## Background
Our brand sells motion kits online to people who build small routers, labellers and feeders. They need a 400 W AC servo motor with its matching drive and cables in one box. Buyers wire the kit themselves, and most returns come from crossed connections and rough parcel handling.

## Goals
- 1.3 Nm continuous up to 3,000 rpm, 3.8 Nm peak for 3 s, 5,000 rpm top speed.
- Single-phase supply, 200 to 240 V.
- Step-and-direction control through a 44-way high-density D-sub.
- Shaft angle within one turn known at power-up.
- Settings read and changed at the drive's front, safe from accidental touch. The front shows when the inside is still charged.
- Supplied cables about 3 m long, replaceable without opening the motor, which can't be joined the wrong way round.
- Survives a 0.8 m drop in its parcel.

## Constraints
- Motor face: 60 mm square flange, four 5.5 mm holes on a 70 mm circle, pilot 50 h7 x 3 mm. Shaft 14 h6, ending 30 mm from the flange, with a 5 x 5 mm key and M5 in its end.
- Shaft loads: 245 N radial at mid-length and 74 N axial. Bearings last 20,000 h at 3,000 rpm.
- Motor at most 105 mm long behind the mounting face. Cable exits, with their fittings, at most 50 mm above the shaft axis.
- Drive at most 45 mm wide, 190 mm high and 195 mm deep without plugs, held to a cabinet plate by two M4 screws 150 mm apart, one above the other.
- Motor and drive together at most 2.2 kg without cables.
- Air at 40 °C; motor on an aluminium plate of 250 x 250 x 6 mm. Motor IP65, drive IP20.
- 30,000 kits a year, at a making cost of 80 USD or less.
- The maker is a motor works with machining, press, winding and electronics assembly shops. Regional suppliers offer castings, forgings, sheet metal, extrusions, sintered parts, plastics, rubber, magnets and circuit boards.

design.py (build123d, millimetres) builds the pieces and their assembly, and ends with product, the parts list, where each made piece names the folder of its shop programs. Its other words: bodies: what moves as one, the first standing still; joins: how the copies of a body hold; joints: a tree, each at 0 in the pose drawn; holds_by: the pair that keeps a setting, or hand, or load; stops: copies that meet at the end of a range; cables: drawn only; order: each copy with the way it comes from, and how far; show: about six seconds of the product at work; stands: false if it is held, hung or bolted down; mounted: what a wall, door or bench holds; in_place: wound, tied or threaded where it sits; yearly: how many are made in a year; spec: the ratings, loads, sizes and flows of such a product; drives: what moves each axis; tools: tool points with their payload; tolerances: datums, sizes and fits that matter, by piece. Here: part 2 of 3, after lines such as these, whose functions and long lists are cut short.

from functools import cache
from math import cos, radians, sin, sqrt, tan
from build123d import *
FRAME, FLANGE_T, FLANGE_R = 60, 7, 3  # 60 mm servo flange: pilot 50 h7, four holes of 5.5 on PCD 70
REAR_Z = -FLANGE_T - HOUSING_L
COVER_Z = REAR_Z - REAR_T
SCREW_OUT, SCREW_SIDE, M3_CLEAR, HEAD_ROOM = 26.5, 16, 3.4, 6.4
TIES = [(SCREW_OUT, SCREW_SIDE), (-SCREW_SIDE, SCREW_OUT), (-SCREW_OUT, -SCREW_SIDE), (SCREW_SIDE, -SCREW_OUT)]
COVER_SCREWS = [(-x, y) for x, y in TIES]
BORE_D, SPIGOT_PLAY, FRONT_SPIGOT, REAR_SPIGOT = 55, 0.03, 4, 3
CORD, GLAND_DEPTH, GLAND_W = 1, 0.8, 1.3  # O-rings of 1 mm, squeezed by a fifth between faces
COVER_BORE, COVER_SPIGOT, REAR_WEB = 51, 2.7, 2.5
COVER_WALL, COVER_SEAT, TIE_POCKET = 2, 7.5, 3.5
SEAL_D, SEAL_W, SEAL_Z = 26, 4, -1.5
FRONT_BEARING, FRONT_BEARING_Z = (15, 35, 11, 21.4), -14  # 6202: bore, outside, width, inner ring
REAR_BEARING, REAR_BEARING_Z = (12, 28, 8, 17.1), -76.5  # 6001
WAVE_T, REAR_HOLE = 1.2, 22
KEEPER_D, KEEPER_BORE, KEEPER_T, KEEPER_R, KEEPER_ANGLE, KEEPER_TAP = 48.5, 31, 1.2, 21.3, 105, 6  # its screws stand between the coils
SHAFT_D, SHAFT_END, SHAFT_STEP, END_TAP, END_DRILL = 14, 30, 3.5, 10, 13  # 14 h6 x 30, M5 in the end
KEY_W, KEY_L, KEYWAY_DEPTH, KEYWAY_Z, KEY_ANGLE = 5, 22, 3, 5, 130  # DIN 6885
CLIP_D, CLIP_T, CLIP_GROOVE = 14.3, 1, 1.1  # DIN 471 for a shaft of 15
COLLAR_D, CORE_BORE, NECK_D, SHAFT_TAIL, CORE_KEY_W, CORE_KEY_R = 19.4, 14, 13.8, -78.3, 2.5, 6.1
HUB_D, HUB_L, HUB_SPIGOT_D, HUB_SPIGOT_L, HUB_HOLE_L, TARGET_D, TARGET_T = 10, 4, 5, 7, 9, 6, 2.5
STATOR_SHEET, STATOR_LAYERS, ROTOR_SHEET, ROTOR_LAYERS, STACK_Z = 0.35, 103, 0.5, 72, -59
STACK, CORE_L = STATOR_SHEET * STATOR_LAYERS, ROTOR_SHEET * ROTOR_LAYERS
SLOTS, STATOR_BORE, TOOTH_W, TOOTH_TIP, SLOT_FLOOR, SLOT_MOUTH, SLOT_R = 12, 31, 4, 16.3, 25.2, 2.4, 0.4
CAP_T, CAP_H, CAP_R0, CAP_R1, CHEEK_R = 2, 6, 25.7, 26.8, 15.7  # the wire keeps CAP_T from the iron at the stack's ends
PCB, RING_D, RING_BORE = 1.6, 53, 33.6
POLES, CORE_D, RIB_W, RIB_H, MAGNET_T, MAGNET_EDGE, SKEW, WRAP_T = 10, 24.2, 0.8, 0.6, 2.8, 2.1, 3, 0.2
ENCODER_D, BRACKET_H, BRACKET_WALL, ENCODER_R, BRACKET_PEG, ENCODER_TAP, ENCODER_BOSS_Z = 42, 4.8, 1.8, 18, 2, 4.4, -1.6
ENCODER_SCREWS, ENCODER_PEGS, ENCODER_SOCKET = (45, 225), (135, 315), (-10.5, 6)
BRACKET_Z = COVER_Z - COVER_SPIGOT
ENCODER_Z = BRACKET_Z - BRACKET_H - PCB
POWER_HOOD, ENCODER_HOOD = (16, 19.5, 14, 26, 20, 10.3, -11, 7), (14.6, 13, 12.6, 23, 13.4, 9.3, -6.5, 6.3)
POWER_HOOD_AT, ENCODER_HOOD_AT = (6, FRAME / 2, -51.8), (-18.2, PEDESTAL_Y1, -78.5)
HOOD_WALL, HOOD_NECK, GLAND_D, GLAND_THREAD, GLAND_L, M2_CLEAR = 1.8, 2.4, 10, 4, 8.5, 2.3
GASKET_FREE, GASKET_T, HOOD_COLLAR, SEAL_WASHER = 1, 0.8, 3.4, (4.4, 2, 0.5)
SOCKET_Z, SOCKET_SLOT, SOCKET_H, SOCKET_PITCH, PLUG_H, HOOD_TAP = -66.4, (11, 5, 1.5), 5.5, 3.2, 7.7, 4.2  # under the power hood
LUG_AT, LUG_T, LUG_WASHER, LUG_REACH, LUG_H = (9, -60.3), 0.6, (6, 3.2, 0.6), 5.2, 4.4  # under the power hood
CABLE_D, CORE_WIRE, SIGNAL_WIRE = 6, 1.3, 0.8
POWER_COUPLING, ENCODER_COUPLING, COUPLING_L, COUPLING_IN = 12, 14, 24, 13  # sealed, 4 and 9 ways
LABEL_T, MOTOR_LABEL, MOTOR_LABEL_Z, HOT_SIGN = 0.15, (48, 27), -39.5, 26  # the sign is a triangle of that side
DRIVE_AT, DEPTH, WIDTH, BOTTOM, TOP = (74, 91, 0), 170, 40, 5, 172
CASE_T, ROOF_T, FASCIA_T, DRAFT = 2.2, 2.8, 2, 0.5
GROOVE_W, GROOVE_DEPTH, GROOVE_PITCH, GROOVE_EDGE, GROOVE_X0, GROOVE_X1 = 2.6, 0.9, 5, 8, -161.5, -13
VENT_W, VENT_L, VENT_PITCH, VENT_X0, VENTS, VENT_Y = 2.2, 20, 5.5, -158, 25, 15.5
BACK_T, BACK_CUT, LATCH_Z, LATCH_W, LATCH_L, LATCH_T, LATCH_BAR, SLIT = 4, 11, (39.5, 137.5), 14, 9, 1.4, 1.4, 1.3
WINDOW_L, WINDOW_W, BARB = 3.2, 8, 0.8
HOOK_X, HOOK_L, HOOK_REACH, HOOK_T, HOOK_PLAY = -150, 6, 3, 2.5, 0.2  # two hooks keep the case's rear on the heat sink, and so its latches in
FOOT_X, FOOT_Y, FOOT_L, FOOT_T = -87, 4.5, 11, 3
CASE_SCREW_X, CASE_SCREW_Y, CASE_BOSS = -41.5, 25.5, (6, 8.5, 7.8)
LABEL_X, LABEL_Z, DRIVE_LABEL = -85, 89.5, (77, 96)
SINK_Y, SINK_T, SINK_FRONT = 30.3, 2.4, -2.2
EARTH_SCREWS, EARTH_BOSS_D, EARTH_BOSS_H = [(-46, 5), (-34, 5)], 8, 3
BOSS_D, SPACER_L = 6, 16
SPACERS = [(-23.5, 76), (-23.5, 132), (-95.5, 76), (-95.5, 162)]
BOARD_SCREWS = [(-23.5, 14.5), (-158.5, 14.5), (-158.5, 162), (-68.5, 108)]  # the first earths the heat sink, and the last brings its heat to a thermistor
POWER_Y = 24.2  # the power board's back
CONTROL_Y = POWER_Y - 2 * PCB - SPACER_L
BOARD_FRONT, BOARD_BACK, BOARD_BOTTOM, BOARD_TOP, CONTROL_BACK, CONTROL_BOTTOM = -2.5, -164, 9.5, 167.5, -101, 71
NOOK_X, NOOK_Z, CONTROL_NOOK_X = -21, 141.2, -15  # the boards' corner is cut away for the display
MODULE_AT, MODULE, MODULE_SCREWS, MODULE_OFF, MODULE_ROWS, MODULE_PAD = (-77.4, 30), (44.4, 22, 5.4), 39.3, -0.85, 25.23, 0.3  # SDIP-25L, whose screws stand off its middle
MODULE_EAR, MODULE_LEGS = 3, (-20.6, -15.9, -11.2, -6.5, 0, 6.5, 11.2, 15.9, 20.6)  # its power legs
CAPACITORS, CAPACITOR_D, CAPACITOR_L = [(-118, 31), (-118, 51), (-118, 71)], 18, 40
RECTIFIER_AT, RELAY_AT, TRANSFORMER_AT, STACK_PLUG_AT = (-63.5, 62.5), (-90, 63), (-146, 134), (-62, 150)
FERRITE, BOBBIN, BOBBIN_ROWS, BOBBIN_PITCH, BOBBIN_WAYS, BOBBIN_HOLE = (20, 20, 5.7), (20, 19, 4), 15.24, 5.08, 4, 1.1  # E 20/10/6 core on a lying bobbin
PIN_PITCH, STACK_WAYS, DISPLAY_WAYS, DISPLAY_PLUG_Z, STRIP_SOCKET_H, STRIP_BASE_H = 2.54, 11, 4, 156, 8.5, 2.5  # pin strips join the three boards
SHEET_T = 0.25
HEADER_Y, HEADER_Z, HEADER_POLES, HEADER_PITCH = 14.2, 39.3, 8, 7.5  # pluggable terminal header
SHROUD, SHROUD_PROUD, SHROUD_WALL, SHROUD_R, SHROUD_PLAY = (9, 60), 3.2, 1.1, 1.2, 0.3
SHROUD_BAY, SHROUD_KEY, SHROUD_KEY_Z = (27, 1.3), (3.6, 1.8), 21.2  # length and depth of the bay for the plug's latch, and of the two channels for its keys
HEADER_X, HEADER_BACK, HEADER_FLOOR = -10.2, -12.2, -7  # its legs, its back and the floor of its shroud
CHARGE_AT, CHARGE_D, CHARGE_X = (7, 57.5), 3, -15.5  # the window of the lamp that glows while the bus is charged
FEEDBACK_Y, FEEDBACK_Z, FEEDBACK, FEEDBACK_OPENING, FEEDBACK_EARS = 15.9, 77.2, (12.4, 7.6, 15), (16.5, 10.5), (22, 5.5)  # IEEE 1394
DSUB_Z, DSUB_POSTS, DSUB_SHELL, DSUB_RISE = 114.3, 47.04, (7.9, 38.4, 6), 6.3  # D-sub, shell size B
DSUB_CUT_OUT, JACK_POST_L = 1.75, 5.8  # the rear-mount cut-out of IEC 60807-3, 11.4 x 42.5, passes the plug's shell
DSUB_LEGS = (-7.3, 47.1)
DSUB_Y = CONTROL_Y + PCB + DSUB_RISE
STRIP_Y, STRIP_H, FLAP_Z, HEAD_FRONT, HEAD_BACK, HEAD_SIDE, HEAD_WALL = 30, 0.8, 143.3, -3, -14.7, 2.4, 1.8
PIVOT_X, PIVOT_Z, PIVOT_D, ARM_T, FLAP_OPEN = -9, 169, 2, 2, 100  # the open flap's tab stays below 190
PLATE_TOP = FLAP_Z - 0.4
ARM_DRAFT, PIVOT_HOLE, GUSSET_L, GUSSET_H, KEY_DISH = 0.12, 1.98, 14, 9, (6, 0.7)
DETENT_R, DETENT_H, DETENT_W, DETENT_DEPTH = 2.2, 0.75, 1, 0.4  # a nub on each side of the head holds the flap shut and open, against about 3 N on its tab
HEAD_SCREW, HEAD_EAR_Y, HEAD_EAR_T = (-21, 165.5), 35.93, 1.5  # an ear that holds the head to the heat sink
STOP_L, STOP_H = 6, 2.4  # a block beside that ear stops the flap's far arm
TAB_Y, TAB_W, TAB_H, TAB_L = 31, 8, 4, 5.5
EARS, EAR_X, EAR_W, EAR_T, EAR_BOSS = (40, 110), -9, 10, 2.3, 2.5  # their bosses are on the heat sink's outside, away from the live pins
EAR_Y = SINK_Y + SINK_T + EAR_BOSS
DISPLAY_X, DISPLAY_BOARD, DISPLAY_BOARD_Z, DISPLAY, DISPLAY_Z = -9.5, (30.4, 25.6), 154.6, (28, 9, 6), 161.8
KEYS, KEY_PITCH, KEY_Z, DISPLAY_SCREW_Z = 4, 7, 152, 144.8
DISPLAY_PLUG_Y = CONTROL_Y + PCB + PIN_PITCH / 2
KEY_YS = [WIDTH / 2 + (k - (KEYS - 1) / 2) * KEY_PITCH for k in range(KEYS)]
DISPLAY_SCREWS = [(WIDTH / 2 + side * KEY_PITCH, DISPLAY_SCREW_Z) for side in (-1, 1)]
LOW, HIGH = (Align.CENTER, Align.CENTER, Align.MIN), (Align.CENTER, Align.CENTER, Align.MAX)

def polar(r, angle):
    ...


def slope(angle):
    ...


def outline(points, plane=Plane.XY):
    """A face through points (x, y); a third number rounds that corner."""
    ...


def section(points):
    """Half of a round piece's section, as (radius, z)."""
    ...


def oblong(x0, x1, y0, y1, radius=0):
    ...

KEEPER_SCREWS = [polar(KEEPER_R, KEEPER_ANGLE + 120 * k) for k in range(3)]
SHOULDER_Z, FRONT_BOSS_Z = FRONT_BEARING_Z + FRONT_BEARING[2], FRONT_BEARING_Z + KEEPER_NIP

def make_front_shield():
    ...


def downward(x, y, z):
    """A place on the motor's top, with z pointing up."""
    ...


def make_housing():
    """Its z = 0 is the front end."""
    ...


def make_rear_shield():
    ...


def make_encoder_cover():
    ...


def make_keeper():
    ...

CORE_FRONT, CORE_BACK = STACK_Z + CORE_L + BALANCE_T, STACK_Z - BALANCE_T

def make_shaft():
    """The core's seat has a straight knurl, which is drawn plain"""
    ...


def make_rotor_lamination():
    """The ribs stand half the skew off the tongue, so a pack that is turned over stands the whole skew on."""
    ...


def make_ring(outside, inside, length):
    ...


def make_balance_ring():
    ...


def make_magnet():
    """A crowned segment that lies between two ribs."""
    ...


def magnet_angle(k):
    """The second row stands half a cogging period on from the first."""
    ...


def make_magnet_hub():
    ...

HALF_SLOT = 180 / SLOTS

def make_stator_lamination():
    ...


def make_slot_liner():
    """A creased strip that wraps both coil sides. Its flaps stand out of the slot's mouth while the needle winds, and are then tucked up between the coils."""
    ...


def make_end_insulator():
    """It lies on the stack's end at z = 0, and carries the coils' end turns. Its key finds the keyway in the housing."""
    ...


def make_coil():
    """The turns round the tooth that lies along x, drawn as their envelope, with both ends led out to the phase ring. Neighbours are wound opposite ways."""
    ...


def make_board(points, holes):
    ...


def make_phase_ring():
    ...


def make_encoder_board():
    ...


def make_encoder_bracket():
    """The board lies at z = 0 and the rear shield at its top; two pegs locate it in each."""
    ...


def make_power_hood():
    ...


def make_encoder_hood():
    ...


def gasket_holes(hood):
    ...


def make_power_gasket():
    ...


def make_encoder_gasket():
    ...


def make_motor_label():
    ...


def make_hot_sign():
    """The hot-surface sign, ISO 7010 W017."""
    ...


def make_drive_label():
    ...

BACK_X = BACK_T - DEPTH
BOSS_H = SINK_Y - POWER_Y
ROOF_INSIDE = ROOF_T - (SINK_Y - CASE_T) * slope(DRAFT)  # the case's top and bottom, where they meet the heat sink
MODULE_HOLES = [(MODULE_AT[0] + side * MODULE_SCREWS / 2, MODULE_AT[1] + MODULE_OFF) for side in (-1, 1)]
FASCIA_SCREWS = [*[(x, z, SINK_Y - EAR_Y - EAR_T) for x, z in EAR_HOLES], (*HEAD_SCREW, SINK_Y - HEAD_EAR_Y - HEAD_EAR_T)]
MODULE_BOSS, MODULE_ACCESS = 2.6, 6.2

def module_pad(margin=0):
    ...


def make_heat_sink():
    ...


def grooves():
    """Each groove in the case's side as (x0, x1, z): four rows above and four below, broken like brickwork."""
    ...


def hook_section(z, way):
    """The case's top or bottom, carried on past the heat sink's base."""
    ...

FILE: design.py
def make_case():
    """Its z = 0 is the outside of the near wall."""
    back, hinge, low = BACK_X + 0.1, HEAD_BACK - 0.3, 2 * PIVOT_Z - TOP - 0.3
    with BuildPart() as part:
        extrude(outline([(-FASCIA_T, BOTTOM), (-FASCIA_T, FLAP_Z + 2), (-5.4, FLAP_Z + 2), (-5.4, low), (hinge + 2.5, low), (hinge, TOP - ROOF_T), (hinge, TOP), (back, TOP),
                         (back, TOP - BACK_CUT), (-DEPTH, TOP - BACK_CUT), (-DEPTH, BOTTOM + BACK_CUT), (back, BOTTOM + BACK_CUT), (back, BOTTOM)]), -CASE_T)
        for z, way, front in ((TOP, -1, hinge), (BOTTOM, 1, -FASCIA_T)):
            wall = [(z, -CASE_T), (z + way * (ROOF_T + 1.2), -CASE_T), (z + way * ROOF_T, -CASE_T - 1.2), (z + way * ROOF_INSIDE, -SINK_Y), (z, -SINK_Y)]
            extrude(outline(wall, Plane.YZ.offset(back)), front - back)
            with BuildPart():
                tip, under = HOOK_X - HOOK_REACH, -SINK_Y - SINK_T - HOOK_PLAY
                extrude(outline(hook_section(z, way), Plane.YZ.offset(tip)), HOOK_REACH + HOOK_L)
                extrude(outline([(tip, -SINK_Y), (HOOK_X, -SINK_Y), (HOOK_X, under, 0.3), (tip + 1, under), (tip, under - 0.6)], Plane.XZ), -TOP, mode=Mode.SUBTRACT)
            with Locations(*[(x, z, -VENT_Y) for k in range(VENTS) if abs((x := VENT_X0 + k * VENT_PITCH) - CASE_SCREW_X) > 7 and (way < 0 or abs(x - FOOT_X) > 8)]):
                Box(VENT_W, 2 * ROOF_T + 1, VENT_L, mode=Mode.SUBTRACT)
            with Locations(Pos(CASE_SCREW_X, z, -CASE_SCREW_Y) * Rot(X=90 * way)):
                CounterSinkHole(1.45, 2.8, ROOF_T + 1, 90)
        with BuildSketch(Plane.XZ.offset(-BOTTOM)):
            with Locations((FOOT_X, -FOOT_Y)):
                RectangleRounded(FOOT_L, FOOT_T, 1)
        extrude(amount=BOTTOM, taper=4)
        with BuildSketch():
            for x0, x1, z in grooves():
                with Locations(((x0 + x1) / 2, z)):
                    RectangleRounded(x1 - x0, GROOVE_W, 0.6)
        extrude(amount=-GROOVE_DEPTH, mode=Mode.SUBTRACT)
        for z in LATCH_Z:
            with Locations((-DEPTH, z, -LATCH_T)):
                Box(2 * LATCH_L, LATCH_W, CASE_T, align=HIGH, mode=Mode.SUBTRACT)
                with Locations(*[(0, side * (LATCH_W + SLIT) / 2) for side in (-1, 1)]):
                    Box(2 * LATCH_L, SLIT, 2 * CASE_T, mode=Mode.SUBTRACT)
                with Locations((LATCH_BAR + WINDOW_L / 2, 0)):
                    Box(WINDOW_L, WINDOW_W, 2 * CASE_T, mode=Mode.SUBTRACT)
    return part.part


def dsub_points(grow=0):
    """The D of the signal socket's shell, across and up."""
    w, h = DSUB_SHELL[0] / 2 + grow, DSUB_SHELL[1] / 2 + grow
    return [(-w, -h - 0.3, 2.4 + grow), (w, 1.1 - h, 2.4 + grow), (w, h - 1.1, 2.4 + grow), (-w, h + 0.3, 2.4 + grow)]


def shroud_points(grow=0):
    """The stepped rim of the power header, across and up: the latch's bay on the near side, the keys' channels on the far side."""
    w, h, bay, key = (size / 2 + grow for size in (*SHROUD, SHROUD_BAY[0], SHROUD_KEY[0]))
    corner, step = max(SHROUD_R + grow, 0.3), max(SHROUD_R / 2 + grow, 0.2)
    half = [(-w - SHROUD_BAY[1], bay, step), (-w, bay, 0.3), (-w, h, corner), (w, h, corner), (w, SHROUD_KEY_Z + key, 0.3),
            (w + SHROUD_KEY[1], SHROUD_KEY_Z + key, 0.7 * key), (w + SHROUD_KEY[1], SHROUD_KEY_Z - key, 0.7 * key), (w, SHROUD_KEY_Z - key, 0.3)]
    return half + [(x, -y, r) for x, y, r in half[::-1]]


def make_fascia():
    """As seen from the front: x across the drive, y up, z = 0 its face."""
    inside, y0, y1 = HEAD_FRONT - HEAD_WALL, HEAD_SIDE, WIDTH - HEAD_SIDE
    with BuildPart() as part:
        extrude(outline(oblong(0, WIDTH, BOTTOM, PLATE_TOP)), -FASCIA_T)
        extrude(outline(oblong(STRIP_Y, WIDTH, BOTTOM, PLATE_TOP)), STRIP_H)
        with BuildPart() as head:
            extrude(outline(oblong(y0, y1, NOOK_Z + 0.3, TOP), Plane.XY.offset(HEAD_FRONT)), HEAD_BACK - HEAD_FRONT, taper=DRAFT)
            extrude(outline(oblong(y0 + HEAD_WALL, y1 - HEAD_WALL, 0, TOP - HEAD_WALL), Plane.XY.offset(inside)), HEAD_BACK, taper=-DRAFT, mode=Mode.SUBTRACT)
            extrude(outline(oblong(y0, y1, NOOK_Z + 0.3, PLATE_TOP), Plane.XY.offset(HEAD_FRONT)), -FASCIA_T - HEAD_FRONT)
            with Locations((WIDTH / 2, FLAP_Z + 3.2, HEAD_FRONT)):  # the shut flap lies on this pad
                Box(8, 1.6, -FASCIA_T - HEAD_FRONT, align=LOW)
        for y in (y0 + 0.15, y1 - HEAD_WALL + 0.15):  # two gussets tie the head to the plate
            gusset = [(PLATE_TOP, -FASCIA_T), (PLATE_TOP, -FASCIA_T - GUSSET_H), (NOOK_Z, -FASCIA_T - GUSSET_H), (NOOK_Z - GUSSET_L, -FASCIA_T)]
            with BuildPart():
                extrude(outline(oblong(y, y + HEAD_WALL - 0.2, NOOK_Z - GUSSET_L - 1, PLATE_TOP), Plane.XY.offset(-FASCIA_T)), -GUSSET_H, taper=DRAFT)
                extrude(outline(gusset, Plane.YZ), WIDTH, mode=Mode.INTERSECT)
        with Locations(*[(y, z, inside) for y, z in DISPLAY_SCREWS]):
            Cone(2.1, 2.2, inside - DISPLAY_X, align=HIGH)
        with Locations(*[(y, z, DISPLAY_X) for y, z in DISPLAY_SCREWS]):
            Cone(0.9, 0.84, 5.4, align=LOW, mode=Mode.SUBTRACT)
        extrude(outline(oblong(CASE_T + 0.15, CASE_T + 1.45, BOTTOM + 5, NOOK_Z - 3), Plane.XY.offset(-FASCIA_T)), -2.8)  # a lip inside the case
        for z in EARS:
            ear = oblong(EAR_Y - 0.04, EAR_Y + EAR_T + 0.06, z - EAR_W / 2, z + EAR_W / 2)
            extrude(outline(ear, Plane.XY.offset(-FASCIA_T)), EAR_X - EAR_W / 2 + FASCIA_T, taper=DRAFT)
            with Locations(Pos(EAR_Y, z, EAR_X) * Rot(Y=90)):
                Cylinder(M3_CLEAR / 2, WIDTH / 4, mode=Mode.SUBTRACT)
        x, z = HEAD_SCREW
        ear = oblong(HEAD_EAR_Y - 0.06, HEAD_EAR_Y + HEAD_EAR_T + 0.06, z - EAR_W / 2, TOP - 0.2)
        extrude(outline(ear, Plane.XY.offset(HEAD_BACK + 1)), x - EAR_W / 2 - HEAD_BACK - 1, taper=DRAFT)
        with Locations(Pos(HEAD_EAR_Y, z, x) * Rot(Y=90)):
            Cylinder(M3_CLEAR / 2, 4 * HEAD_EAR_T, mode=Mode.SUBTRACT)
        stop = PIVOT_X - (TOP - 0.03 - PIVOT_Z) * slope(FLAP_OPEN / 2)  # the arm's edge lies a little below the top there
        extrude(outline(oblong(TOP - STOP_H, TOP, stop - STOP_L, stop), Plane.YZ.offset(y1 - 0.5)), HEAD_SIDE + 0.5, taper=DRAFT)
        with Locations(*[(y, KEY_Z, HEAD_FRONT) for y in KEY_YS]):
            Cone(1.5, KEY_DISH[0] / 2, KEY_DISH[1], align=HIGH, mode=Mode.SUBTRACT)
        with Locations(*[Pos(y, PIVOT_Z, PIVOT_X) * Rot(Y=90) for y in (y0, y1)]):
            Cylinder(PIVOT_HOLE / 2, 2 * HEAD_WALL + 0.2, mode=Mode.SUBTRACT)
        with Locations(*[Pos(y + way * DETENT_H, PIVOT_Z, PIVOT_X + DETENT_R) * Rot(Y=90 * way) for y, way in ((y0, -1), (y1, 1))]):
            Cone(DETENT_H + 0.3, 0.2, DETENT_H + 0.1, align=HIGH)
        with BuildSketch():
            with Locations((DSUB_Y, DSUB_Z)):
                add(outline(dsub_points(DSUB_CUT_OUT)))
                with Locations((0, -DSUB_POSTS / 2), (0, DSUB_POSTS / 2)):
                    Circle(4.2)
                Rectangle(7.4, DSUB_POSTS)
            with Locations((FEEDBACK_Y, FEEDBACK_Z)):
                RectangleRounded(*FEEDBACK_OPENING, 0.6)
                RectangleRounded(*FEEDBACK_EARS, 0.6)
            with Locations((HEADER_Y, HEADER_Z)):
                add(outline(shroud_points(SHROUD_PLAY)))
            with Locations(CHARGE_AT):
                Circle(CHARGE_D / 2)
        extrude(amount=-FASCIA_T, mode=Mode.SUBTRACT)
        with BuildSketch():
            with Locations((WIDTH / 2, DISPLAY_Z)):
                Rectangle(DISPLAY[0] + 0.6, DISPLAY[1] + 0.6)
            with Locations(*[(y, KEY_Z) for y in KEY_YS]):
                Circle(1.6)
        extrude(amount=inside, mode=Mode.SUBTRACT)
    return part.part


def detent_relief():
    """In an arm's inner face, as the flap's y and z. The nub lies in the groove when the flap is shut, and behind the step when it is open;
    between the two it spreads the arm by 0.3."""
    r, half = TOP - PIVOT_Z + 1, DETENT_W / 2
    step = polar(DETENT_R, FLAP_OPEN)[0] + half
    side = [(r, -r), (r, step), (half, step), (half, DETENT_R + half + 0.1)]
    return [(PIVOT_Z + y, PIVOT_X + z) for y, z in side + [(-y, z) for y, z in side[::-1]]]


def make_flap():
    """Drawn like the fascia."""
    r = TOP - PIVOT_Z
    with BuildPart() as part:
        extrude(outline(oblong(0, WIDTH, FLAP_Z, TOP)), -FASCIA_T)
        extrude(outline(oblong(TAB_Y - TAB_W / 2, TAB_Y + TAB_W / 2, FLAP_Z, FLAP_Z + TAB_H, 1)), TAB_L, taper=3)
        for y in (0, WIDTH - ARM_T):
            with BuildSketch(Plane.YZ.offset(y)):
                Polygon((PIVOT_Z - r + 0.1, PIVOT_X), (TOP - 0.1, PIVOT_X), (TOP, -FASCIA_T), (PIVOT_Z - r, -FASCIA_T), align=None)
                with Locations((PIVOT_Z, PIVOT_X)):
                    Circle(r - 0.1)
                    Circle(PIVOT_D / 2 + 0.1, mode=Mode.SUBTRACT)
            extrude(amount=ARM_T)
            with BuildSketch(Plane.XZ.offset(-FLAP_Z)):
                for x in (y, y + ARM_T):
                    Polygon((x - ARM_DRAFT, PIVOT_X - r), (x + ARM_DRAFT, PIVOT_X - r), (x, -FASCIA_T), align=None)
            extrude(amount=FLAP_Z - TOP, mode=Mode.SUBTRACT)
        with BuildPart(mode=Mode.SUBTRACT):
            front, back = ARM_T - DETENT_DEPTH, PIVOT_X - r
            extrude(outline(detent_relief(), Plane.YZ), WIDTH)
            extrude(outline([(front - 0.07, back), (WIDTH - front + 0.07, back), (WIDTH - front, PIVOT_X + r), (front, PIVOT_X + r)], Plane.XZ), -TOP, mode=Mode.INTERSECT)
    return part.part


def board_notch(z, way):
    """Room for a case boss in the power board's edge, walking forward."""
    half, deep = CASE_BOSS[0] / 2 + 1.5, z + way * (CASE_BOSS[1] - 0.5)
    return [(CASE_SCREW_X - half, z), (CASE_SCREW_X - half, deep, 1), (CASE_SCREW_X + half, deep, 1), (CASE_SCREW_X + half, z)]


def nook(x):
    return [(BOARD_FRONT, NOOK_Z), (x, NOOK_Z, 1), (x, BOARD_TOP)]


def power_board_points():
    return [(BOARD_BACK, BOARD_BOTTOM, 2), *board_notch(BOARD_BOTTOM, 1), (BOARD_FRONT, BOARD_BOTTOM), *nook(NOOK_X), *board_notch(BOARD_TOP, -1)[::-1], (BOARD_BACK, BOARD_TOP, 2)]


def bobbin_pins():
    """The primary's row, then the secondary's, each from the back forward."""
    return [((k - (BOBBIN_WAYS - 1) / 2) * BOBBIN_PITCH, side * BOBBIN_ROWS / 2) for side in (-1, 1) for k in range(BOBBIN_WAYS)]


def make_power_board():
    """With the holes for its screws and for the thickest legs, and two through which the module's screws come out."""
    module = [(MODULE_AT[0] + x, MODULE_AT[1] + MODULE_ROWS / 2, 1.5) for x in MODULE_LEGS]
    rectifier = [(RECTIFIER_AT[0] + (k - 1.5) * 5.08, RECTIFIER_AT[1], 1.6) for k in range(4)]
    header = [(HEADER_X, HEADER_Z + (k - (HEADER_POLES - 1) / 2) * HEADER_PITCH, 1.4) for k in range(HEADER_POLES)]
    bobbin = [(TRANSFORMER_AT[0] + x, TRANSFORMER_AT[1] + z, BOBBIN_HOLE) for x, z in bobbin_pins()]
    return make_board(power_board_points(), [*[(x, z, 3.2) for x, z in SPACERS + BOARD_SCREWS], *[(x, z, MODULE_ACCESS) for x, z in MODULE_HOLES], *module, *rectifier, *header, *bobbin])


def control_board_points():
    """Its parts face the power board, so its y points down."""
    return [(p[0], -p[1], *p[2:]) for p in [(CONTROL_BACK, CONTROL_BOTTOM, 2), (BOARD_FRONT, CONTROL_BOTTOM), *nook(CONTROL_NOOK_X), (CONTROL_BACK, BOARD_TOP, 2)]]


def make_control_board():
    return make_board(control_board_points(), [(x, -z, 3.2) for x, z in [*SPACERS, *[(DSUB_LEGS[0], DSUB_Z + side * DSUB_LEGS[1] / 2) for side in (-1, 1)]]])


def display_board_points():
    w, h = DISPLAY_BOARD
    return oblong((WIDTH - w) / 2, (WIDTH + w) / 2, DISPLAY_BOARD_Z - h / 2, DISPLAY_BOARD_Z + h / 2, 1)


def make_display_board():
    return make_board(display_board_points(), [(y, z, 2.4) for y, z in DISPLAY_SCREWS])


def sheet_points():
    """The insulating sheet's outline. It lies under every pin of the power header, and passes the bosses at its edges."""
    low, high, front, back, tab = BOARD_BOTTOM + 10.5, BOARD_TOP - 11, BOARD_FRONT, BOARD_BACK, BOARD_SCREWS[0][0] + BOSS_D
    x0, _, _ = module_pad(0.5)[0]
    x1, z1, _ = module_pad(0.5)[2]
    return [(back, low, 2), (x0, low), (x0, z1, 2), (x1, z1, 2), (x1, low), (tab, low, 2), (tab, BOARD_BOTTOM, 2), (front, BOARD_BOTTOM, 2),
            (front, NOOK_Z - 1, 2), (NOOK_X, NOOK_Z - 1, 2), (NOOK_X, high, 2), (back, high, 2)]


def sheet_holes():
    return [(x, z, BOSS_D + 3) for x, z in SPACERS + BOARD_SCREWS if BOARD_BOTTOM + 11 < z < BOARD_TOP - 11]


def make_insulating_sheet():
    with BuildPart() as part:
        with BuildSketch():
            add(outline(sheet_points()))
            for x, z, d in sheet_holes():
                with Locations((x, z)):
                    Circle(d / 2, mode=Mode.SUBTRACT)
        extrude(amount=SHEET_T)
    return part.part


# ---- Bought parts

def make_screw(d, length, head):
    """head: "cap" (ISO 4762), "pan" (ISO 7045), "button" (ISO 7380), "tapping" or "sunk" (ISO 10642)."""
    across, high = {"cap": {3: (5.5, 3)}, "pan": {2: (4, 1.6), 3: (5.6, 2.4), 4: (8, 3.1)}, "button": {2.5: (4.7, 1.4)},
                    "tapping": {2.2: (4.2, 1.8)}, "sunk": {2.5: (5.6, 0)}}[head][d]
    r, tip = across / 2, 0.12 * d
    crown = {"cap": [(r, 0), (r, high - 0.3), (r - 0.25, high)], "button": [(r, 0), (r, 0.2), (0.8 * r, 0.65 * high), (0.45 * r, high)],
             "sunk": [(r, 0)]}.get(head, [(r, 0), (r, 0.45 * high), (0.85 * r, 0.8 * high), (0.57 * r, high)])
    point = [(0.2, -length), (d / 2, 0.8 * d - length)] if head == "tapping" else [(d / 2 - tip, -length), (d / 2, tip - length)]
    with BuildPart() as part:
        revolve(section([(0, -length), *point, (d / 2, d / 2 - r if head == "sunk" else 0), *crown, (0, high)]), Axis.Z)
        with BuildSketch(Plane.XY.offset(high)):
            if head in ("cap", "button", "sunk"):
                RegularPolygon(0.4 * d if head == "cap" else 0.3 * d, 6, major_radius=False)
            else:
                Rectangle(0.95 * d, 0.22 * d)
                Rectangle(0.22 * d, 0.95 * d)
        extrude(amount=-0.45 * d, mode=Mode.SUBTRACT)
    return part.part


def make_bearing_ring(bearing, outer):
    """The outer ring is drawn with balls and shields as one, running in the inner ring's race."""
    bore, outside, width, middle = bearing
    r0, r1 = (middle / 2 + 0.03, outside / 2) if outer else (bore / 2, middle / 2)
    face = r0 if outer else r1
    race = [(face, width / 2 - 1.5), (face - 0.7, width / 2 - 0.8), (face - 0.7, width / 2 + 0.8), (face, width / 2 + 1.5)]
    with BuildPart() as part:
        revolve(section([(r0 + 0.3, 0), (r1 - 0.3, 0), (r1, 0.3), *([] if outer else race), (r1, width - 0.3), (r1 - 0.3, width),
                         (r0 + 0.3, width), (r0, width - 0.3), *(race[::-1] if outer else []), (r0, 0.3)]), Axis.Z)
    return part.part


def make_o_ring(bore):
    with BuildPart() as part:
        Torus((bore + CORD) / 2, CORD / 2)
    return part.part


def make_shaft_seal():
    r0, r1 = FRONT_BEARING[0] / 2, SEAL_D / 2 + 0.1  # its rubber rim is oversize
    with BuildPart() as part:
        revolve(section([(r1, 0), (r1, SEAL_W, 0.5), (r1 - 1.6, SEAL_W), (r1 - 2, SEAL_W - 0.4), (r0 + 1.6, SEAL_W - 0.4), (r0 + 1.2, SEAL_W), (r0 + 0.2, SEAL_W), (r0 + 0.5, 2.2),
                         (r0 - 0.1, 1), (r0 + 0.5, 0.3), (r0 + 1.8, 0.3), (r0 + 1.8, 2.4), (r1 - 1.4, 2.4), (r1 - 1.4, 0)]), Axis.Z)
    return part.part


def make_snap_ring():
    with BuildPart() as part:
        with BuildSketch():
            with Locations((-0.4, 0)):
                Circle(CLIP_D / 2 + 1.8)
            with Locations((CLIP_D / 2 + 1.4, -2), (CLIP_D / 2 + 1.4, 2)):
                Circle(1.7)
                Circle(0.8, mode=Mode.SUBTRACT)
            Circle(CLIP_D / 2, mode=Mode.SUBTRACT)
            Rectangle(CLIP_D, 1, align=(Align.MIN, Align.CENTER), mode=Mode.SUBTRACT)
        extrude(amount=CLIP_T)
    return part.part


def make_key():
    with BuildPart() as part:
        with BuildSketch(Plane.YZ):
            with Locations((0, KEY_W / 2)):
                Circle(KEY_W / 2)
                Rectangle(KEY_W, KEY_L - KEY_W / 2, align=(Align.CENTER, Align.MIN))
        extrude(amount=KEY_W)
        chamfer(part.faces().sort_by(Axis.X)[-1].edges(), 0.3)
    return part.part


def make_rod(d, length):
    with BuildPart() as part:
        Cylinder(d / 2, length, align=LOW)
        chamfer(part.edges().filter_by(GeomType.CIRCLE), 0.2)
    return part.part


def make_earth_lug():
    """Its barrel is bent up."""
    with BuildPart() as part:
        with BuildSketch():
            Circle(2.75)
            Rectangle(LUG_REACH, 2.4, align=(Align.MIN, Align.CENTER))
            Circle(1.6, mode=Mode.SUBTRACT)
        extrude(amount=LUG_T)
        with Locations((LUG_REACH, 0)):
            Cylinder(1.3, LUG_H, align=LOW)
    return part.part


def socket_key(play=0):
    """The mouth of the motor's socket, with one corner cut off as a key."""
    w, h = SOCKET_SLOT[0] / 2 - 0.6 - play, SOCKET_SLOT[1] / 2 - 0.6 - play
    return [(-w, -h, 0.5), (w, -h, 0.5), (w, h - 1.2), (w - 1.2, h), (-w, h, 0.5)]


def make_motor_socket():
    """Its shoulder lies on the housing at z = 0."""
    length, width, radius = SOCKET_SLOT
    with BuildPart() as part:
        with BuildSketch():
            RectangleRounded(length + 0.6, width + 0.6, radius)
        extrude(amount=SOCKET_H)
        with BuildSketch():
            RectangleRounded(length - 0.2, width - 0.2, radius)
        extrude(amount=(BORE_D - FRAME) / 2)
        extrude(outline(socket_key(), Plane.XY.offset(SOCKET_H)), 0.5 - SOCKET_H, mode=Mode.SUBTRACT)
    return part.part


def make_motor_plug():
    """Its shoulder lies on the socket at z = 0; the cores leave toward y."""
    with BuildPart() as part:
        with BuildSketch():
            RectangleRounded(*SOCKET_SLOT)
        extrude(amount=PLUG_H)
        extrude(outline(socket_key()), 1 - SOCKET_H)
    return part.part


def make_gland():
    with BuildPart() as part:
        revolve(section([(CABLE_D / 2, -GLAND_THREAD), (GLAND_D / 2, -GLAND_THREAD), (GLAND_D / 2, 0), (6.1, 0), (6.1, 1.4), (5.3, 1.4), (5.3, 2.2), (5.8, 2.2),
                         (5.8, GLAND_L, 1.4), (CABLE_D / 2, GLAND_L)]), Axis.Z)
        with BuildSketch(Plane.XY.offset(2.2)) as nut:
            RegularPolygon(6, 6, major_radius=False)
            fillet(nut.vertices(), 1.5)
            Circle(GLAND_D / 2, mode=Mode.SUBTRACT)
        extrude(amount=4.6)
    return part.part


def make_cable_tie():
    with BuildPart() as part:
        with BuildSketch():
            SlotCenterToCenter(CABLE_D + 0.2, CABLE_D + 1.6)
            with Locations((CABLE_D / 2, CABLE_D / 2 + 1)):
                Rectangle(3.6, 2)
            SlotCenterToCenter(CABLE_D + 0.2, CABLE_D - 0.4, mode=Mode.SUBTRACT)  # drawn tight into the jackets
        extrude(amount=1.25, both=True)
    return part.part


def make_lead_plug(side):
    """On a motor lead, which comes in at z = 0; its latch lies toward -y."""
    with BuildPart() as part:
        Box(side, side, COUPLING_L, align=LOW)
        with Locations((0, -side / 2 - 1.3, COUPLING_L - COUPLING_IN - 4)):
            Box(3, 2.6, 2, align=LOW)
            with Locations((0, -0.8, -3)):
                Box(3, 1.2, 13, align=LOW)
    return part.part


def make_cable_socket(side):
    """Drawn where it sits on the lead's plug."""
    with BuildPart() as part:
        with Locations((0, 0, COUPLING_L - COUPLING_IN)):
            Box(side + 2, side + 2, COUPLING_L, align=LOW)
            Box(side, side, COUPLING_IN, align=LOW, mode=Mode.SUBTRACT)
    return part.part


def make_block(length, width, height, radius=0.5):
    """The body of an electric part that stands on a board."""
    with BuildPart() as part:
        with BuildSketch():
            RectangleRounded(length, width, radius)
        extrude(amount=height)
    return part.part


def make_power_module():
    """Its cooling face is at z = 0, and its two rows of legs reach the board."""
    length, width, height = MODULE
    with BuildPart() as part:
        Box(length, width, height, align=LOW)
        with Locations((0, MODULE_OFF)):
            with GridLocations(MODULE_SCREWS, 0, 2, 1):
                Hole(M3_CLEAR / 2)
        with Locations((0, MODULE_OFF, MODULE_EAR)):
            with GridLocations(MODULE_SCREWS + 4, 0, 2, 1):
                Box(11, 7, height, align=LOW, mode=Mode.SUBTRACT)
        for side, legs, wide in ((-1, [(k - 7.5) * 2.75 for k in range(16)], 1.3), (1, MODULE_LEGS, 2)):
            with Locations(*[(x, side * (MODULE_ROWS / 2 - 1), 3) for x in legs]):
                Box(wide, 2.5, 0.5, align=LOW)
                with Locations((0, side)):
                    Box(wide, 0.5, BOSS_H - MODULE_PAD - 3, align=LOW)
        with Locations(*[(x, MODULE_ROWS / 2, BOSS_H - MODULE_PAD) for x in MODULE_LEGS]):
            Box(1.1, 0.5, PCB + 0.8, align=LOW)
    return part.part


def make_capacitor():
    """It lies on the board, with its two legs bent down at the origin."""
    with BuildPart() as part:
        with Locations(Pos(-3, 0, CAPACITOR_D / 2) * Rot(Y=-90)):
            Cylinder(CAPACITOR_D / 2, CAPACITOR_L, align=LOW)
        fillet(part.edges().filter_by(GeomType.CIRCLE), 1)
        with GridLocations(0, 7.5, 1, 2):
            Box(0.8, 0.8, CAPACITOR_D / 2, align=LOW)
            with Locations((-1.5, 0, CAPACITOR_D / 2)):
                Box(3.8, 0.8, 0.8)
    return part.part


def make_transformer():
    """It stands on the two rails of its bobbin, with the core lying over them."""
    length, width, rail = BOBBIN
    with BuildPart() as part:
        with GridLocations(0, BOBBIN_ROWS, 1, 2):
            Box(length, width - BOBBIN_ROWS, rail + 1, align=LOW)
        with Locations((0, 0, rail + 1)):
            Box(*FERRITE, align=LOW)
        with BuildSketch(Plane.XZ):
            with Locations((0, rail + 1 + FERRITE[2] / 2)):
                RectangleRounded(13.5, 13.5, 3)
        extrude(amount=5.5, both=True)
        with Locations(*bobbin_pins()):
            Cylinder(0.4, PCB + 1, align=HIGH)
    return part.part


def make_power_header():
    """Seen from the front, with the fascia's face at z = 0. Its shroud reaches through the fascia; behind that its body stands on the board at its right."""
    board, half, front = POWER_Y - PCB - HEADER_Y, SHROUD[1] / 2, -FASCIA_T - 0.2
    with BuildPart() as part:
        extrude(outline(shroud_points(), Plane.XY.offset(HEADER_BACK)), SHROUD_PROUD - HEADER_BACK)
        extrude(outline(oblong(0, board, -half, half), Plane.XY.offset(HEADER_BACK)), front - HEADER_BACK)
        extrude(outline(shroud_points(-SHROUD_WALL), Plane.XY.offset(HEADER_FLOOR)), SHROUD_PROUD - HEADER_FLOOR, mode=Mode.SUBTRACT)
        with GridLocations(0, HEADER_PITCH, 1, HEADER_POLES):
            Box(1, 1, -HEADER_FLOOR, align=HIGH)
            with Locations(Pos(board, 0, HEADER_X) * Rot(Y=90)):
                Box(0.9, 0.9, PCB + 1, align=LOW)
    return part.part


def make_power_plug():
    """It lies on its side, with its nose toward -x."""
    axis, nose = 6, SHROUD_PROUD - HEADER_FLOOR - 0.2
    with BuildPart() as part:
        Box(10.2, SHROUD[1], 15, align=(Align.MIN, Align.CENTER, Align.MIN))
        extrude(outline([(y, axis + x, r) for x, y, r in shroud_points(-SHROUD_WALL - 0.1)], Plane.YZ), -nose)
        with GridLocations(0, HEADER_PITCH, 1, HEADER_POLES):
            with Locations((-nose, 0, axis)):
                Box(-2 * HEADER_FLOOR, 1.2, 1.2, mode=Mode.SUBTRACT)
            with Locations((5, 0, 15)):
                Cylinder(2, 6, mode=Mode.SUBTRACT)
            with Locations((10.2, 0, axis)):
                Box(8, 3.2, 4, mode=Mode.SUBTRACT)
    return part.part


def feedback_points(grow=0):
    w, h = FEEDBACK[0] / 2 + grow, FEEDBACK[1] / 2 + grow
    return [(w, -h, 0.3), (w, h, 0.3), (1.8 - w, h), (-w, h - 1.8), (-w, 1.8 - h), (1.8 - w, -h)]


def make_feedback_socket():
    """Seen from the front, with its mouth at z = 0; it stands on the board by a foot at its left."""
    with BuildPart() as part:
        extrude(outline(feedback_points()), -FEEDBACK[2])
        extrude(outline(feedback_points(-0.7)), -8, mode=Mode.SUBTRACT)
        with Locations((0, 0, -5)):
            Box(7, 1.6, 7.5)
        extrude(outline(oblong(CONTROL_Y + PCB - FEEDBACK_Y, 1 - FEEDBACK[0] / 2 - 0.4, -3, 3), Plane.XY.offset(-4)), 4 - FEEDBACK[2])
    return part.part


def make_feedback_plug():
    with BuildPart() as part:
        with BuildSketch():
            RectangleRounded(19, 11, 2.5)
        extrude(amount=-30)
        extrude(outline(feedback_points(-0.8)), 7.5)
        with Locations((0, 0, -30)):
            Cone(4, 5, 8, align=HIGH)
    return part.part


def make_signal_socket():
    """Seen from the front, with its flange's face at z = 0."""
    with BuildPart() as part:
        with BuildSketch():
            Rectangle(2 * DSUB_RISE, 53)
        extrude(amount=-9.5)
        extrude(outline(dsub_points()), DSUB_SHELL[2])
        with BuildSketch(Plane.XY.offset(DSUB_SHELL[2])):
            for row, count in ((-1, 15), (0, 15), (1, 14)):
                with Locations((1.98 * row, 0.57 * (2 * abs(row) - 1) * (row < 1))):
                    with GridLocations(0, 2.29, 1, count):
                        Circle(0.55)
        extrude(amount=-4, mode=Mode.SUBTRACT)
        with GridLocations(0, DSUB_POSTS, 1, 2):
            Hole(1.42, 6)
    return part.part


def make_post(across_flats, length, d, stud, socket):
    """A hexagon post with a stud below z = 0 and a tapped hole in its top."""
    with BuildPart() as part:
        with BuildSketch():
            RegularPolygon(across_flats / 2, 6, major_radius=False)
        extrude(amount=length)
        Cylinder(d / 2, stud, align=HIGH)
        with Locations((0, 0, length)):
            Hole(d / 2, socket)
    return part.part


def make_socket_strip(ways, rows):
    with BuildPart() as part:
        Box(ways * PIN_PITCH + 0.4, rows * PIN_PITCH, STRIP_SOCKET_H, align=LOW)
        with Locations((0, 0, STRIP_SOCKET_H)):
            with GridLocations(PIN_PITCH, PIN_PITCH, ways, rows):
                Box(0.7, 0.7, 13, mode=Mode.SUBTRACT)
    return part.part


def make_pin_strip(ways, rows, base):
    with BuildPart() as part:
        Box(ways * PIN_PITCH, rows * PIN_PITCH, base, align=LOW)
        with GridLocations(PIN_PITCH, PIN_PITCH, ways, rows):
            Box(0.64, 0.64, base + 6, align=LOW)
    return part.part


def make_charge_lamp():
    """It stands behind the header; its light pipe reaches past that into the fascia."""
    rise = POWER_Y - PCB - CHARGE_AT[0]
    with BuildPart() as part:
        Box(4.5, 4.5, rise + 2.25, align=LOW)
        with Locations(Pos(Z=rise) * Rot(Y=90)):
            Cylinder(CHARGE_D / 2 - 0.1, -CHARGE_X - FASCIA_T / 4, align=LOW)
    return part.part

def make_wire_socket():
    """Four ways at 1 mm; it opens toward -y."""
    with BuildPart() as part:
        Box(6, 4.3, 2.95, align=LOW)
        with Locations((0, -2.15, 1.5)):
            Box(4.2, 6, 1.9, mode=Mode.SUBTRACT)
    return part.part


def make_wire_plug():
    with BuildPart() as part:
        with Locations((0, -0.65, 1.5)):
            Box(4.2, 3, 1.9)
        with Locations((0, -3.15, 1.55)):
            Box(5, 2, 2.6)
    return part.part


def make_key_switch():
    with BuildPart() as part:
        Box(4.5, 4.5, 3, align=LOW)
        Cylinder(1.25, 7, align=LOW)
    return part.part


# ---- Places

MOTOR = Location(Plane.YZ) * Pos(0, FRAME / 2, 0)
ROTOR = MOTOR * Rot(Z=KEY_ANGLE)
FLIP = Rot(X=180)
POWER_HOOD_PLACE, ENCODER_HOOD_PLACE = (MOTOR * downward(x, y + GASKET_T, z) * Rot(Z=180) for x, y, z in (POWER_HOOD_AT, ENCODER_HOOD_AT))
HOODS = ((POWER_HOOD_PLACE, POWER_HOOD, SEAL_WASHER[2]), (ENCODER_HOOD_PLACE, ENCODER_HOOD, 0))
LUG = MOTOR * downward(LUG_AT[0], FRAME / 2, LUG_AT[1]) * Rot(Z=180)
MOTOR_SOCKET = MOTOR * downward(POWER_HOOD_AT[0], FRAME / 2, SOCKET_Z) * Rot(Z=180)
ENCODER_PLUG = MOTOR * Pos(*ENCODER_SOCKET, ENCODER_Z) * FLIP * Rot(Z=180)

DRIVE = Pos(*DRIVE_AT)
SIDE = DRIVE * Location(Plane.XZ)
FRONT = DRIVE * Location(Plane.YZ)
SINK = SIDE * Pos(Z=-SINK_Y)
POWER = SIDE * Pos(Z=PCB - POWER_Y)
CONTROL = SIDE * Pos(Z=-CONTROL_Y) * FLIP
DISPLAY_PLUG = FRONT * Pos(DISPLAY_PLUG_Y, DISPLAY_PLUG_Z, DISPLAY_X - PCB) * FLIP * Rot(Z=90)
POWER_PLUG = Pos(-203, 240, 0)
POWER_JOINT, ENCODER_JOINT = (Pos(x, y, w / 2 + 1) * Rot(X=-90) for x, y, w in ((-143, 120, POWER_COUPLING), (-115, 112, ENCODER_COUPLING)))
FEEDBACK_PLUG = Pos(-190, 290, 5.5) * Rot(Z=90) * Rot(X=-90)
TIE = Pos(-16, 1.4, 74) * Rot(Z=14, Y=-14) * Location(Plane.YZ)

if __name__ == "__main__":
    stator_sheet, rotor_sheet, liner, coil, magnet, insulator = make_stator_lamination(), make_rotor_lamination(), make_slot_liner(), make_coil(), make_magnet(), make_end_insulator()
    balance_ring, body_ring, gland, seal_washer = make_balance_ring(), make_o_ring(BORE_D), make_gland(), make_ring(*SEAL_WASHER)
    tie_screw, cover_screw, keeper_screw, encoder_screw = make_screw(3, 75, "cap"), make_screw(3, 12, "cap"), make_screw(2.5, 6, "button"), make_screw(2, 10, "pan")
    hood_screw, short_screw, module_screw = make_screw(2, 6, "pan"), make_screw(3, 6, "pan"), make_screw(3, 8, "pan")
    case_screw, display_screw, earth_screw, washer = make_screw(2.5, 8, "sunk"), make_screw(2.2, 6.5, "tapping"), make_screw(4, 6, "pan"), make_ring(8, 4.3, 0.8)
    spacer, jack_post, capacitor, key_switch = make_post(5, SPACER_L, 3, 6, 7), make_post(4.75, JACK_POST_L, 2.84, 5, 4), make_capacitor(), make_key_switch()
    middle = STACK_Z + STACK / 2
    assembly = Compound(children=[
        MOTOR * make_front_shield(),  # Front shield-1
        MOTOR * Pos(Z=-FLANGE_T) * make_housing(),  # Housing-1
        MOTOR * Pos(Z=REAR_Z) * make_rear_shield(),  # Rear shield-1
        MOTOR * Pos(Z=COVER_Z) * make_encoder_cover(),  # Encoder cover-1
        *[MOTOR * Pos(x, y, COVER_Z) * FLIP * tie_screw for x, y in TIES],  # Tie screw
        *[MOTOR * Pos(x, y, COVER_Z - COVER_SEAT) * FLIP * cover_screw for x, y in COVER_SCREWS],  # Cover screw
        *[MOTOR * Pos(Z=z) * body_ring for z in (-FLANGE_T - GLAND_DEPTH / 2, REAR_Z + GLAND_DEPTH / 2)],  # Housing O-ring
        MOTOR * Pos(Z=COVER_Z - GLAND_DEPTH / 2) * make_o_ring(COVER_BORE),  # Cover O-ring-1
        MOTOR * Pos(Z=SEAL_Z) * make_shaft_seal(),  # Shaft seal-1
        MOTOR * Pos(Z=FRONT_BEARING_Z) * make_bearing_ring(FRONT_BEARING, True),  # Front bearing outer-1
        MOTOR * Pos(Z=FRONT_BEARING_Z) * make_bearing_ring(FRONT_BEARING, False),  # Front bearing inner-1
        MOTOR * Pos(Z=REAR_BEARING_Z) * make_bearing_ring(REAR_BEARING, True),  # Rear bearing outer-1
        MOTOR * Pos(Z=REAR_BEARING_Z) * make_bearing_ring(REAR_BEARING, False),  # Rear bearing inner-1
        MOTOR * Pos(Z=REAR_BEARING_Z - WAVE_T) * make_ring(REAR_BEARING[1] - 0.4, REAR_HOLE + 0.5, WAVE_T),  # Wave washer-1
        MOTOR * Pos(Z=FRONT_BEARING_Z - KEEPER_T) * make_keeper(),  # Keeper plate-1
        *[MOTOR * Pos(x, y, FRONT_BEARING_Z - KEEPER_T) * FLIP * keeper_screw for x, y in KEEPER_SCREWS],  # Keeper screw
        ROTOR * make_shaft(),  # Shaft-1
        ROTOR * Pos(SHAFT_D / 2 - KEYWAY_DEPTH, 0, KEYWAY_Z) * make_key(),  # Key-1
        ROTOR * Pos(Z=SHOULDER_Z) * make_snap_ring(),  # Snap ring-1
        *[ROTOR * Pos(Z=STACK_Z + CORE_L - (k + 1) * ROTOR_SHEET) * (Pos(Z=ROTOR_SHEET) * FLIP if 2 * k >= ROTOR_LAYERS else Pos()) * rotor_sheet for k in range(ROTOR_LAYERS)],  # Rotor lamination
        *[ROTOR * Pos(Z=STACK_Z + (1 - k // POLES) * CORE_L / 2) * Rot(Z=magnet_angle(k)) * magnet for k in range(2 * POLES)],  # Magnet
        *[ROTOR * Pos(Z=z) * balance_ring for z in (STACK_Z + CORE_L, CORE_BACK)],  # Balance ring
        ROTOR * Pos(Z=STACK_Z) * make_ring(CORE_D + 2 * (MAGNET_T + WRAP_T), CORE_D + 2 * MAGNET_T, CORE_L),  # Magnet wrap-1
        ROTOR * Pos(Z=SHAFT_TAIL - HUB_L) * make_magnet_hub(),  # Magnet hub-1
        ROTOR * Pos(Z=SHAFT_TAIL - HUB_L) * make_rod(TARGET_D, TARGET_T),  # Encoder magnet-1
        *[MOTOR * Pos(Z=STACK_Z + k * STATOR_SHEET) * stator_sheet for k in range(STATOR_LAYERS)],  # Stator lamination
        *[MOTOR * Pos(Z=middle) * Rot(Z=(2 * k + 1) * HALF_SLOT) * liner for k in range(SLOTS)],  # Slot liner
        *[MOTOR * place * insulator for place in (Pos(Z=STACK_Z + STACK), Pos(Z=STACK_Z) * FLIP)],  # End insulator
        *[MOTOR * Pos(Z=middle) * Rot(Z=2 * k * HALF_SLOT) * coil for k in range(SLOTS)],  # Coil
        MOTOR * Pos(Z=STACK_Z - CAP_H - PCB) * make_phase_ring(),  # Phase ring-1
        LUG * make_earth_lug(),  # Earth lug-1
        LUG * Pos(Z=LUG_T) * make_ring(*LUG_WASHER),  # Lug washer-1
        LUG * Pos(Z=LUG_T + LUG_WASHER[2]) * make_screw(3, 5, "pan"),  # Lug screw-1
        MOTOR * Pos(Z=BRACKET_Z - BRACKET_H) * make_encoder_bracket(),  # Encoder bracket-1
        MOTOR * Pos(Z=ENCODER_Z) * make_encoder_board(),  # Encoder board-1
        *[MOTOR * Pos(*polar(ENCODER_R, a), ENCODER_Z) * FLIP * encoder_screw for a in ENCODER_SCREWS],  # Encoder screw
        ENCODER_PLUG * make_wire_socket(),  # Wire socket-1
        ENCODER_PLUG * make_wire_plug(),  # Wire plug-1
        MOTOR_SOCKET * make_motor_socket(),  # Motor socket-1
        MOTOR_SOCKET * Pos(Z=SOCKET_H) * make_motor_plug(),  # Motor plug-1
        POWER_HOOD_PLACE * make_power_hood(),  # Power hood-1
        POWER_HOOD_PLACE * Pos(Z=-GASKET_T) * make_power_gasket(),  # Power gasket-1
        ENCODER_HOOD_PLACE * make_encoder_hood(),  # Encoder hood-1
        ENCODER_HOOD_PLACE * Pos(Z=-GASKET_T) * make_encoder_gasket(),  # Encoder gasket-1
        *[POWER_HOOD_PLACE * Pos(x, y, HOOD_WALL) * seal_washer for x, y, _ in gasket_holes(POWER_HOOD)],  # Sealing washer
        *[place * Pos(x, y, HOOD_WALL + lift) * hood_screw for place, hood, lift in HOODS for x, y, _ in gasket_holes(hood)],  # Hood screw
        *[place * Pos(Z=hood[7]) * Rot(X=-90) * gland for place, hood, _ in HOODS],  # Cable gland
        TIE * make_cable_tie(),  # Cable tie-1
        MOTOR * Pos(-FRAME / 2, 0, MOTOR_LABEL_Z) * Rot(Y=-90) * make_motor_label(),  # Motor label-1
        MOTOR * Pos(FRAME / 2, 0, MOTOR_LABEL_Z) * Rot(Y=90) * make_hot_sign(),  # Hot sign-1
        POWER_JOINT * make_lead_plug(POWER_COUPLING),  # Power lead plug-1
        POWER_JOINT * make_cable_socket(POWER_COUPLING),  # Power cable socket-1
        ENCODER_JOINT * make_lead_plug(ENCODER_COUPLING),  # Encoder lead plug-1
        ENCODER_JOINT * make_cable_socket(ENCODER_COUPLING),  # Encoder cable socket-1
        POWER_PLUG * make_power_plug(),  # Power plug-1
        FEEDBACK_PLUG * make_feedback_plug(),  # Feedback plug-1
        SINK * make_heat_sink(),  # Heat sink-1
        SINK * make_insulating_sheet(),  # Insulating sheet-1
        SINK * Pos(*MODULE_AT, MODULE_PAD) * make_power_module(),  # Power module-1
        *[SINK * Pos(x, z, MODULE_PAD + MODULE_EAR) * module_screw for x, z in MODULE_HOLES],  # Module screw
        *[SINK * Pos(x, z, -SINK_T - EARTH_BOSS_H) * FLIP * washer for x, z in EARTH_SCREWS],  # Earth washer
        *[SINK * Pos(x, z, -SINK_T - EARTH_BOSS_H - 0.8) * FLIP * earth_screw for x, z in EARTH_SCREWS],  # Earth screw
        POWER * Pos(Z=-PCB) * make_power_board(),  # Power board-1
        *[POWER * Pos(x, z) * capacitor for x, z in CAPACITORS],  # Bus capacitor
        POWER * Pos(*RECTIFIER_AT) * make_block(22, 3.6, 18.8),  # Rectifier-1
        POWER * Pos(*RELAY_AT) * make_block(20, 10, 10.7),  # Precharge relay-1
        POWER * Pos(*TRANSFORMER_AT) * make_transformer(),  # Flyback transformer-1
        FRONT * Pos(HEADER_Y, HEADER_Z) * make_power_header(),  # Power header-1
        POWER * Pos(*STACK_PLUG_AT) * make_socket_strip(STACK_WAYS, 2),  # Stacking socket-1
        POWER * Pos(CHARGE_X, CHARGE_AT[1]) * make_charge_lamp(),  # Charge lamp-1
        *[POWER * Pos(x, z) * spacer for x, z in SPACERS],  # Spacer
        *[POWER * Pos(x, z) * short_screw for x, z in BOARD_SCREWS],  # Power board screw
        CONTROL * make_control_board(),  # Control board-1
        CONTROL * Pos(STACK_PLUG_AT[0], -STACK_PLUG_AT[1], PCB) * make_pin_strip(STACK_WAYS, 2, SPACER_L - STRIP_SOCKET_H),  # Stacking header-1
        *[SIDE * Pos(x, z, -CONTROL_Y) * short_screw for x, z in SPACERS],  # Control board screw
        FRONT * Pos(DSUB_Y, DSUB_Z, -FASCIA_T) * make_signal_socket(),  # Signal socket-1
        *[FRONT * Pos(DSUB_Y, DSUB_Z + side * DSUB_POSTS / 2, -FASCIA_T) * jack_post for side in (-1, 1)],  # Jack post
        FRONT * Pos(FEEDBACK_Y, FEEDBACK_Z) * make_feedback_socket(),  # Feedback socket-1
        DISPLAY_PLUG * Pos(Z=STRIP_BASE_H + STRIP_SOCKET_H) * FLIP * make_socket_strip(DISPLAY_WAYS, 1),  # Display socket-1
        SIDE * make_case(),  # Case-1
        *[SIDE * Pos(CASE_SCREW_X, z, -CASE_SCREW_Y) * Rot(X=turn) * case_screw for z, turn in ((BOTTOM, 90), (TOP, -90))],  # Case screw
        SIDE * Pos(LABEL_X, LABEL_Z) * make_drive_label(),  # Drive label-1
        FRONT * make_fascia(),  # Fascia-1
        *[SINK * Pos(*at) * FLIP * short_screw for at in FASCIA_SCREWS],  # Fascia screw
        FRONT * Pos(Z=DISPLAY_X - PCB) * make_display_board(),  # Display board-1
        DISPLAY_PLUG * make_pin_strip(DISPLAY_WAYS, 1, STRIP_BASE_H),  # Display header-1
        FRONT * Pos(WIDTH / 2, DISPLAY_Z, DISPLAY_X) * make_block(*DISPLAY, 0.2),  # Display-1
        *[FRONT * Pos(y, KEY_Z, DISPLAY_X) * key_switch for y in KEY_YS],  # Key switch
        *[FRONT * Pos(y, z, DISPLAY_X - PCB) * FLIP * display_screw for y, z in DISPLAY_SCREWS],  # Display screw
        FRONT * make_flap(),  # Flap-1
        FRONT * Pos(0, PIVOT_Z, PIVOT_X) * Rot(Y=90) * make_rod(PIVOT_D, WIDTH),  # Flap pin-1
    ])


def spot(place, *point):
    """A point of a placed piece, in the product's frame."""
    return [round(v, 2) for v in (place * Pos(*point)).position]


def cable(d, finish, points, start=None, end=None):
    """A cable that runs smoothly through points; start and end are its directions there."""
    ways = [Vector(b) - Vector(a) for a, b in zip([points[0], *points], [*points[1:], points[-1]])]
    ways[0], ways[-1] = Vector(start or ways[0]), Vector(end or ways[-1])
    return {"d": d, "finish": finish, "through": [["frame", list(p), [round(v, 3) for v in way.normalized()]] for p, way in zip(points, ways)]}


def copies(name, count):
    return [f"{name}-{k + 1}" for k in range(count)]


def made(name, material, finish, **more):
    return {name: {"folder": name.lower().replace(" ", "_"), "material": material, "finish": finish, **more}}


def bought(name, what, finish, material, grams, **more):
    return {name: {"bought": what, "finish": finish, "material": material, "grams": grams, **more}}


def post_threads(d, pitch, length, stud, socket):
    return [{"male": True, "d": d, "pitch": pitch, "from": [0, 0, 0], "to": [0, 0, -stud]}, {"male": False, "d": d, "pitch": pitch, "from": [0, 0, length], "to": [0, 0, length - socket]}]


def put(names, way, travel):
    return {"put": [names] if isinstance(names, str) else names, "from": list(way), "travel": travel}


def each(names, way, travel):
    return [put(name, way, travel) for name in names]


AHEAD, BEHIND, NEAR, FAR, ABOVE, BELOW = (1, 0, 0), (-1, 0, 0), (0, -1, 0), (0, 1, 0), (0, 0, 1), (0, 0, -1)
STATOR_SHEETS, ROTOR_SHEETS, MAGNETS, COILS, LINERS = copies("Stator lamination", STATOR_LAYERS), copies("Rotor lamination", ROTOR_LAYERS), copies("Magnet", 2 * POLES), copies("Coil", SLOTS), copies("Slot liner", SLOTS)
ROTOR_PACKS = (ROTOR_SHEETS[:ROTOR_LAYERS // 2], ROTOR_SHEETS[ROTOR_LAYERS // 2:])
POWER_PARTS = [*copies("Bus capacitor", 3), "Rectifier-1", "Precharge relay-1", "Flyback transformer-1", "Power header-1", "Stacking socket-1", "Charge lamp-1"]
CONTROL_PARTS = ["Stacking header-1", "Signal socket-1", "Feedback socket-1", "Display socket-1"]
DISPLAY_PARTS = ["Display-1", *copies("Key switch", KEYS)]

COIL_AT, POWER_COIL, ENCODER_COIL = (-48, 200), (62.5, 7), (55.5, 8)
JOINT_L = 2 * COUPLING_L - COUPLING_IN


def coiled(radius, turns):
    return [(COIL_AT[0] + polar(radius, 180 - 45 * k)[0], COIL_AT[1] + polar(radius, 180 - 45 * k)[1], 3.2 + 0.78 * k) for k in range(8 * turns + 1)]


POWER_LEAD = [spot(POWER_HOOD_PLACE, 0, -GLAND_THREAD, POWER_HOOD[7]), spot(POWER_HOOD_PLACE, 0, GLAND_L, POWER_HOOD[7]), spot(TIE, CABLE_D / 2 + 0.1, 0, 0),
              (-1, 14, 86.5), (-14, 30, 101), (-38, 40, 103), (-76, 49, 91), (-121, 56, 68), (-146, 66, 33), (-147, 92, 8), spot(POWER_JOINT, 0, 0, 0)]
ENCODER_LEAD = [spot(ENCODER_HOOD_PLACE, 0, -GLAND_THREAD, ENCODER_HOOD[7]), spot(ENCODER_HOOD_PLACE, 0, GLAND_L, ENCODER_HOOD[7]), (-42, -14, 69.5), spot(TIE, -CABLE_D / 2 - 0.1, 0, 0),
                (2, 11, 75), (11, 33, 67), (-6, 50, 50.5), (-44, 59, 33), (-88, 68, 13), (-110, 88, 8), spot(ENCODER_JOINT, 0, 0, 0)]
POWER_CABLE = [spot(POWER_JOINT, 0, 0, JOINT_L), (-131, 174, 4), *coiled(*POWER_COIL), (-116, 238, 37), (-138, 254, 15), spot(POWER_PLUG, 45, 2 * HEADER_PITCH, 6)]
ENCODER_CABLE = [spot(ENCODER_JOINT, 0, 0, JOINT_L), (-107, 172, 3.2), *coiled(*ENCODER_COIL), (-102, 240, 52), (-112, 274, 28), (-132, 288, 9), spot(FEEDBACK_PLUG, 0, 0, -38)]
PHASES = ("red rubber", "white rubber", "black rubber", "#8fb81e rubber")  # U, V, W and earth
SOCKET_WAYS = (0, -SOCKET_PITCH, SOCKET_PITCH)  # U, V, W
SIGNALS = ("red rubber", "black rubber", "blue rubber", "white rubber")  # 5 V, ground and a pair


def motor_core(k):
    """From the power lead's end to the plug under the hood; the last goes to the earth lug"""
    x, y, z = POWER_HOOD_AT
    across, up = polar(CORE_WIRE * 0.75, (45, 135, -45, -135)[k])
    start = spot(MOTOR, x + across, y + GASKET_T + POWER_HOOD[7] + up, z - GLAND_THREAD)
    if k < len(SOCKET_WAYS):
        return [start, spot(MOTOR, x + SOCKET_WAYS[k], y + SOCKET_H + PLUG_H / 2, SOCKET_Z + SOCKET_SLOT[1] / 2)], BEHIND, BEHIND
    return [start, spot(LUG, LUG_REACH, 0, LUG_H)], BEHIND, BELOW
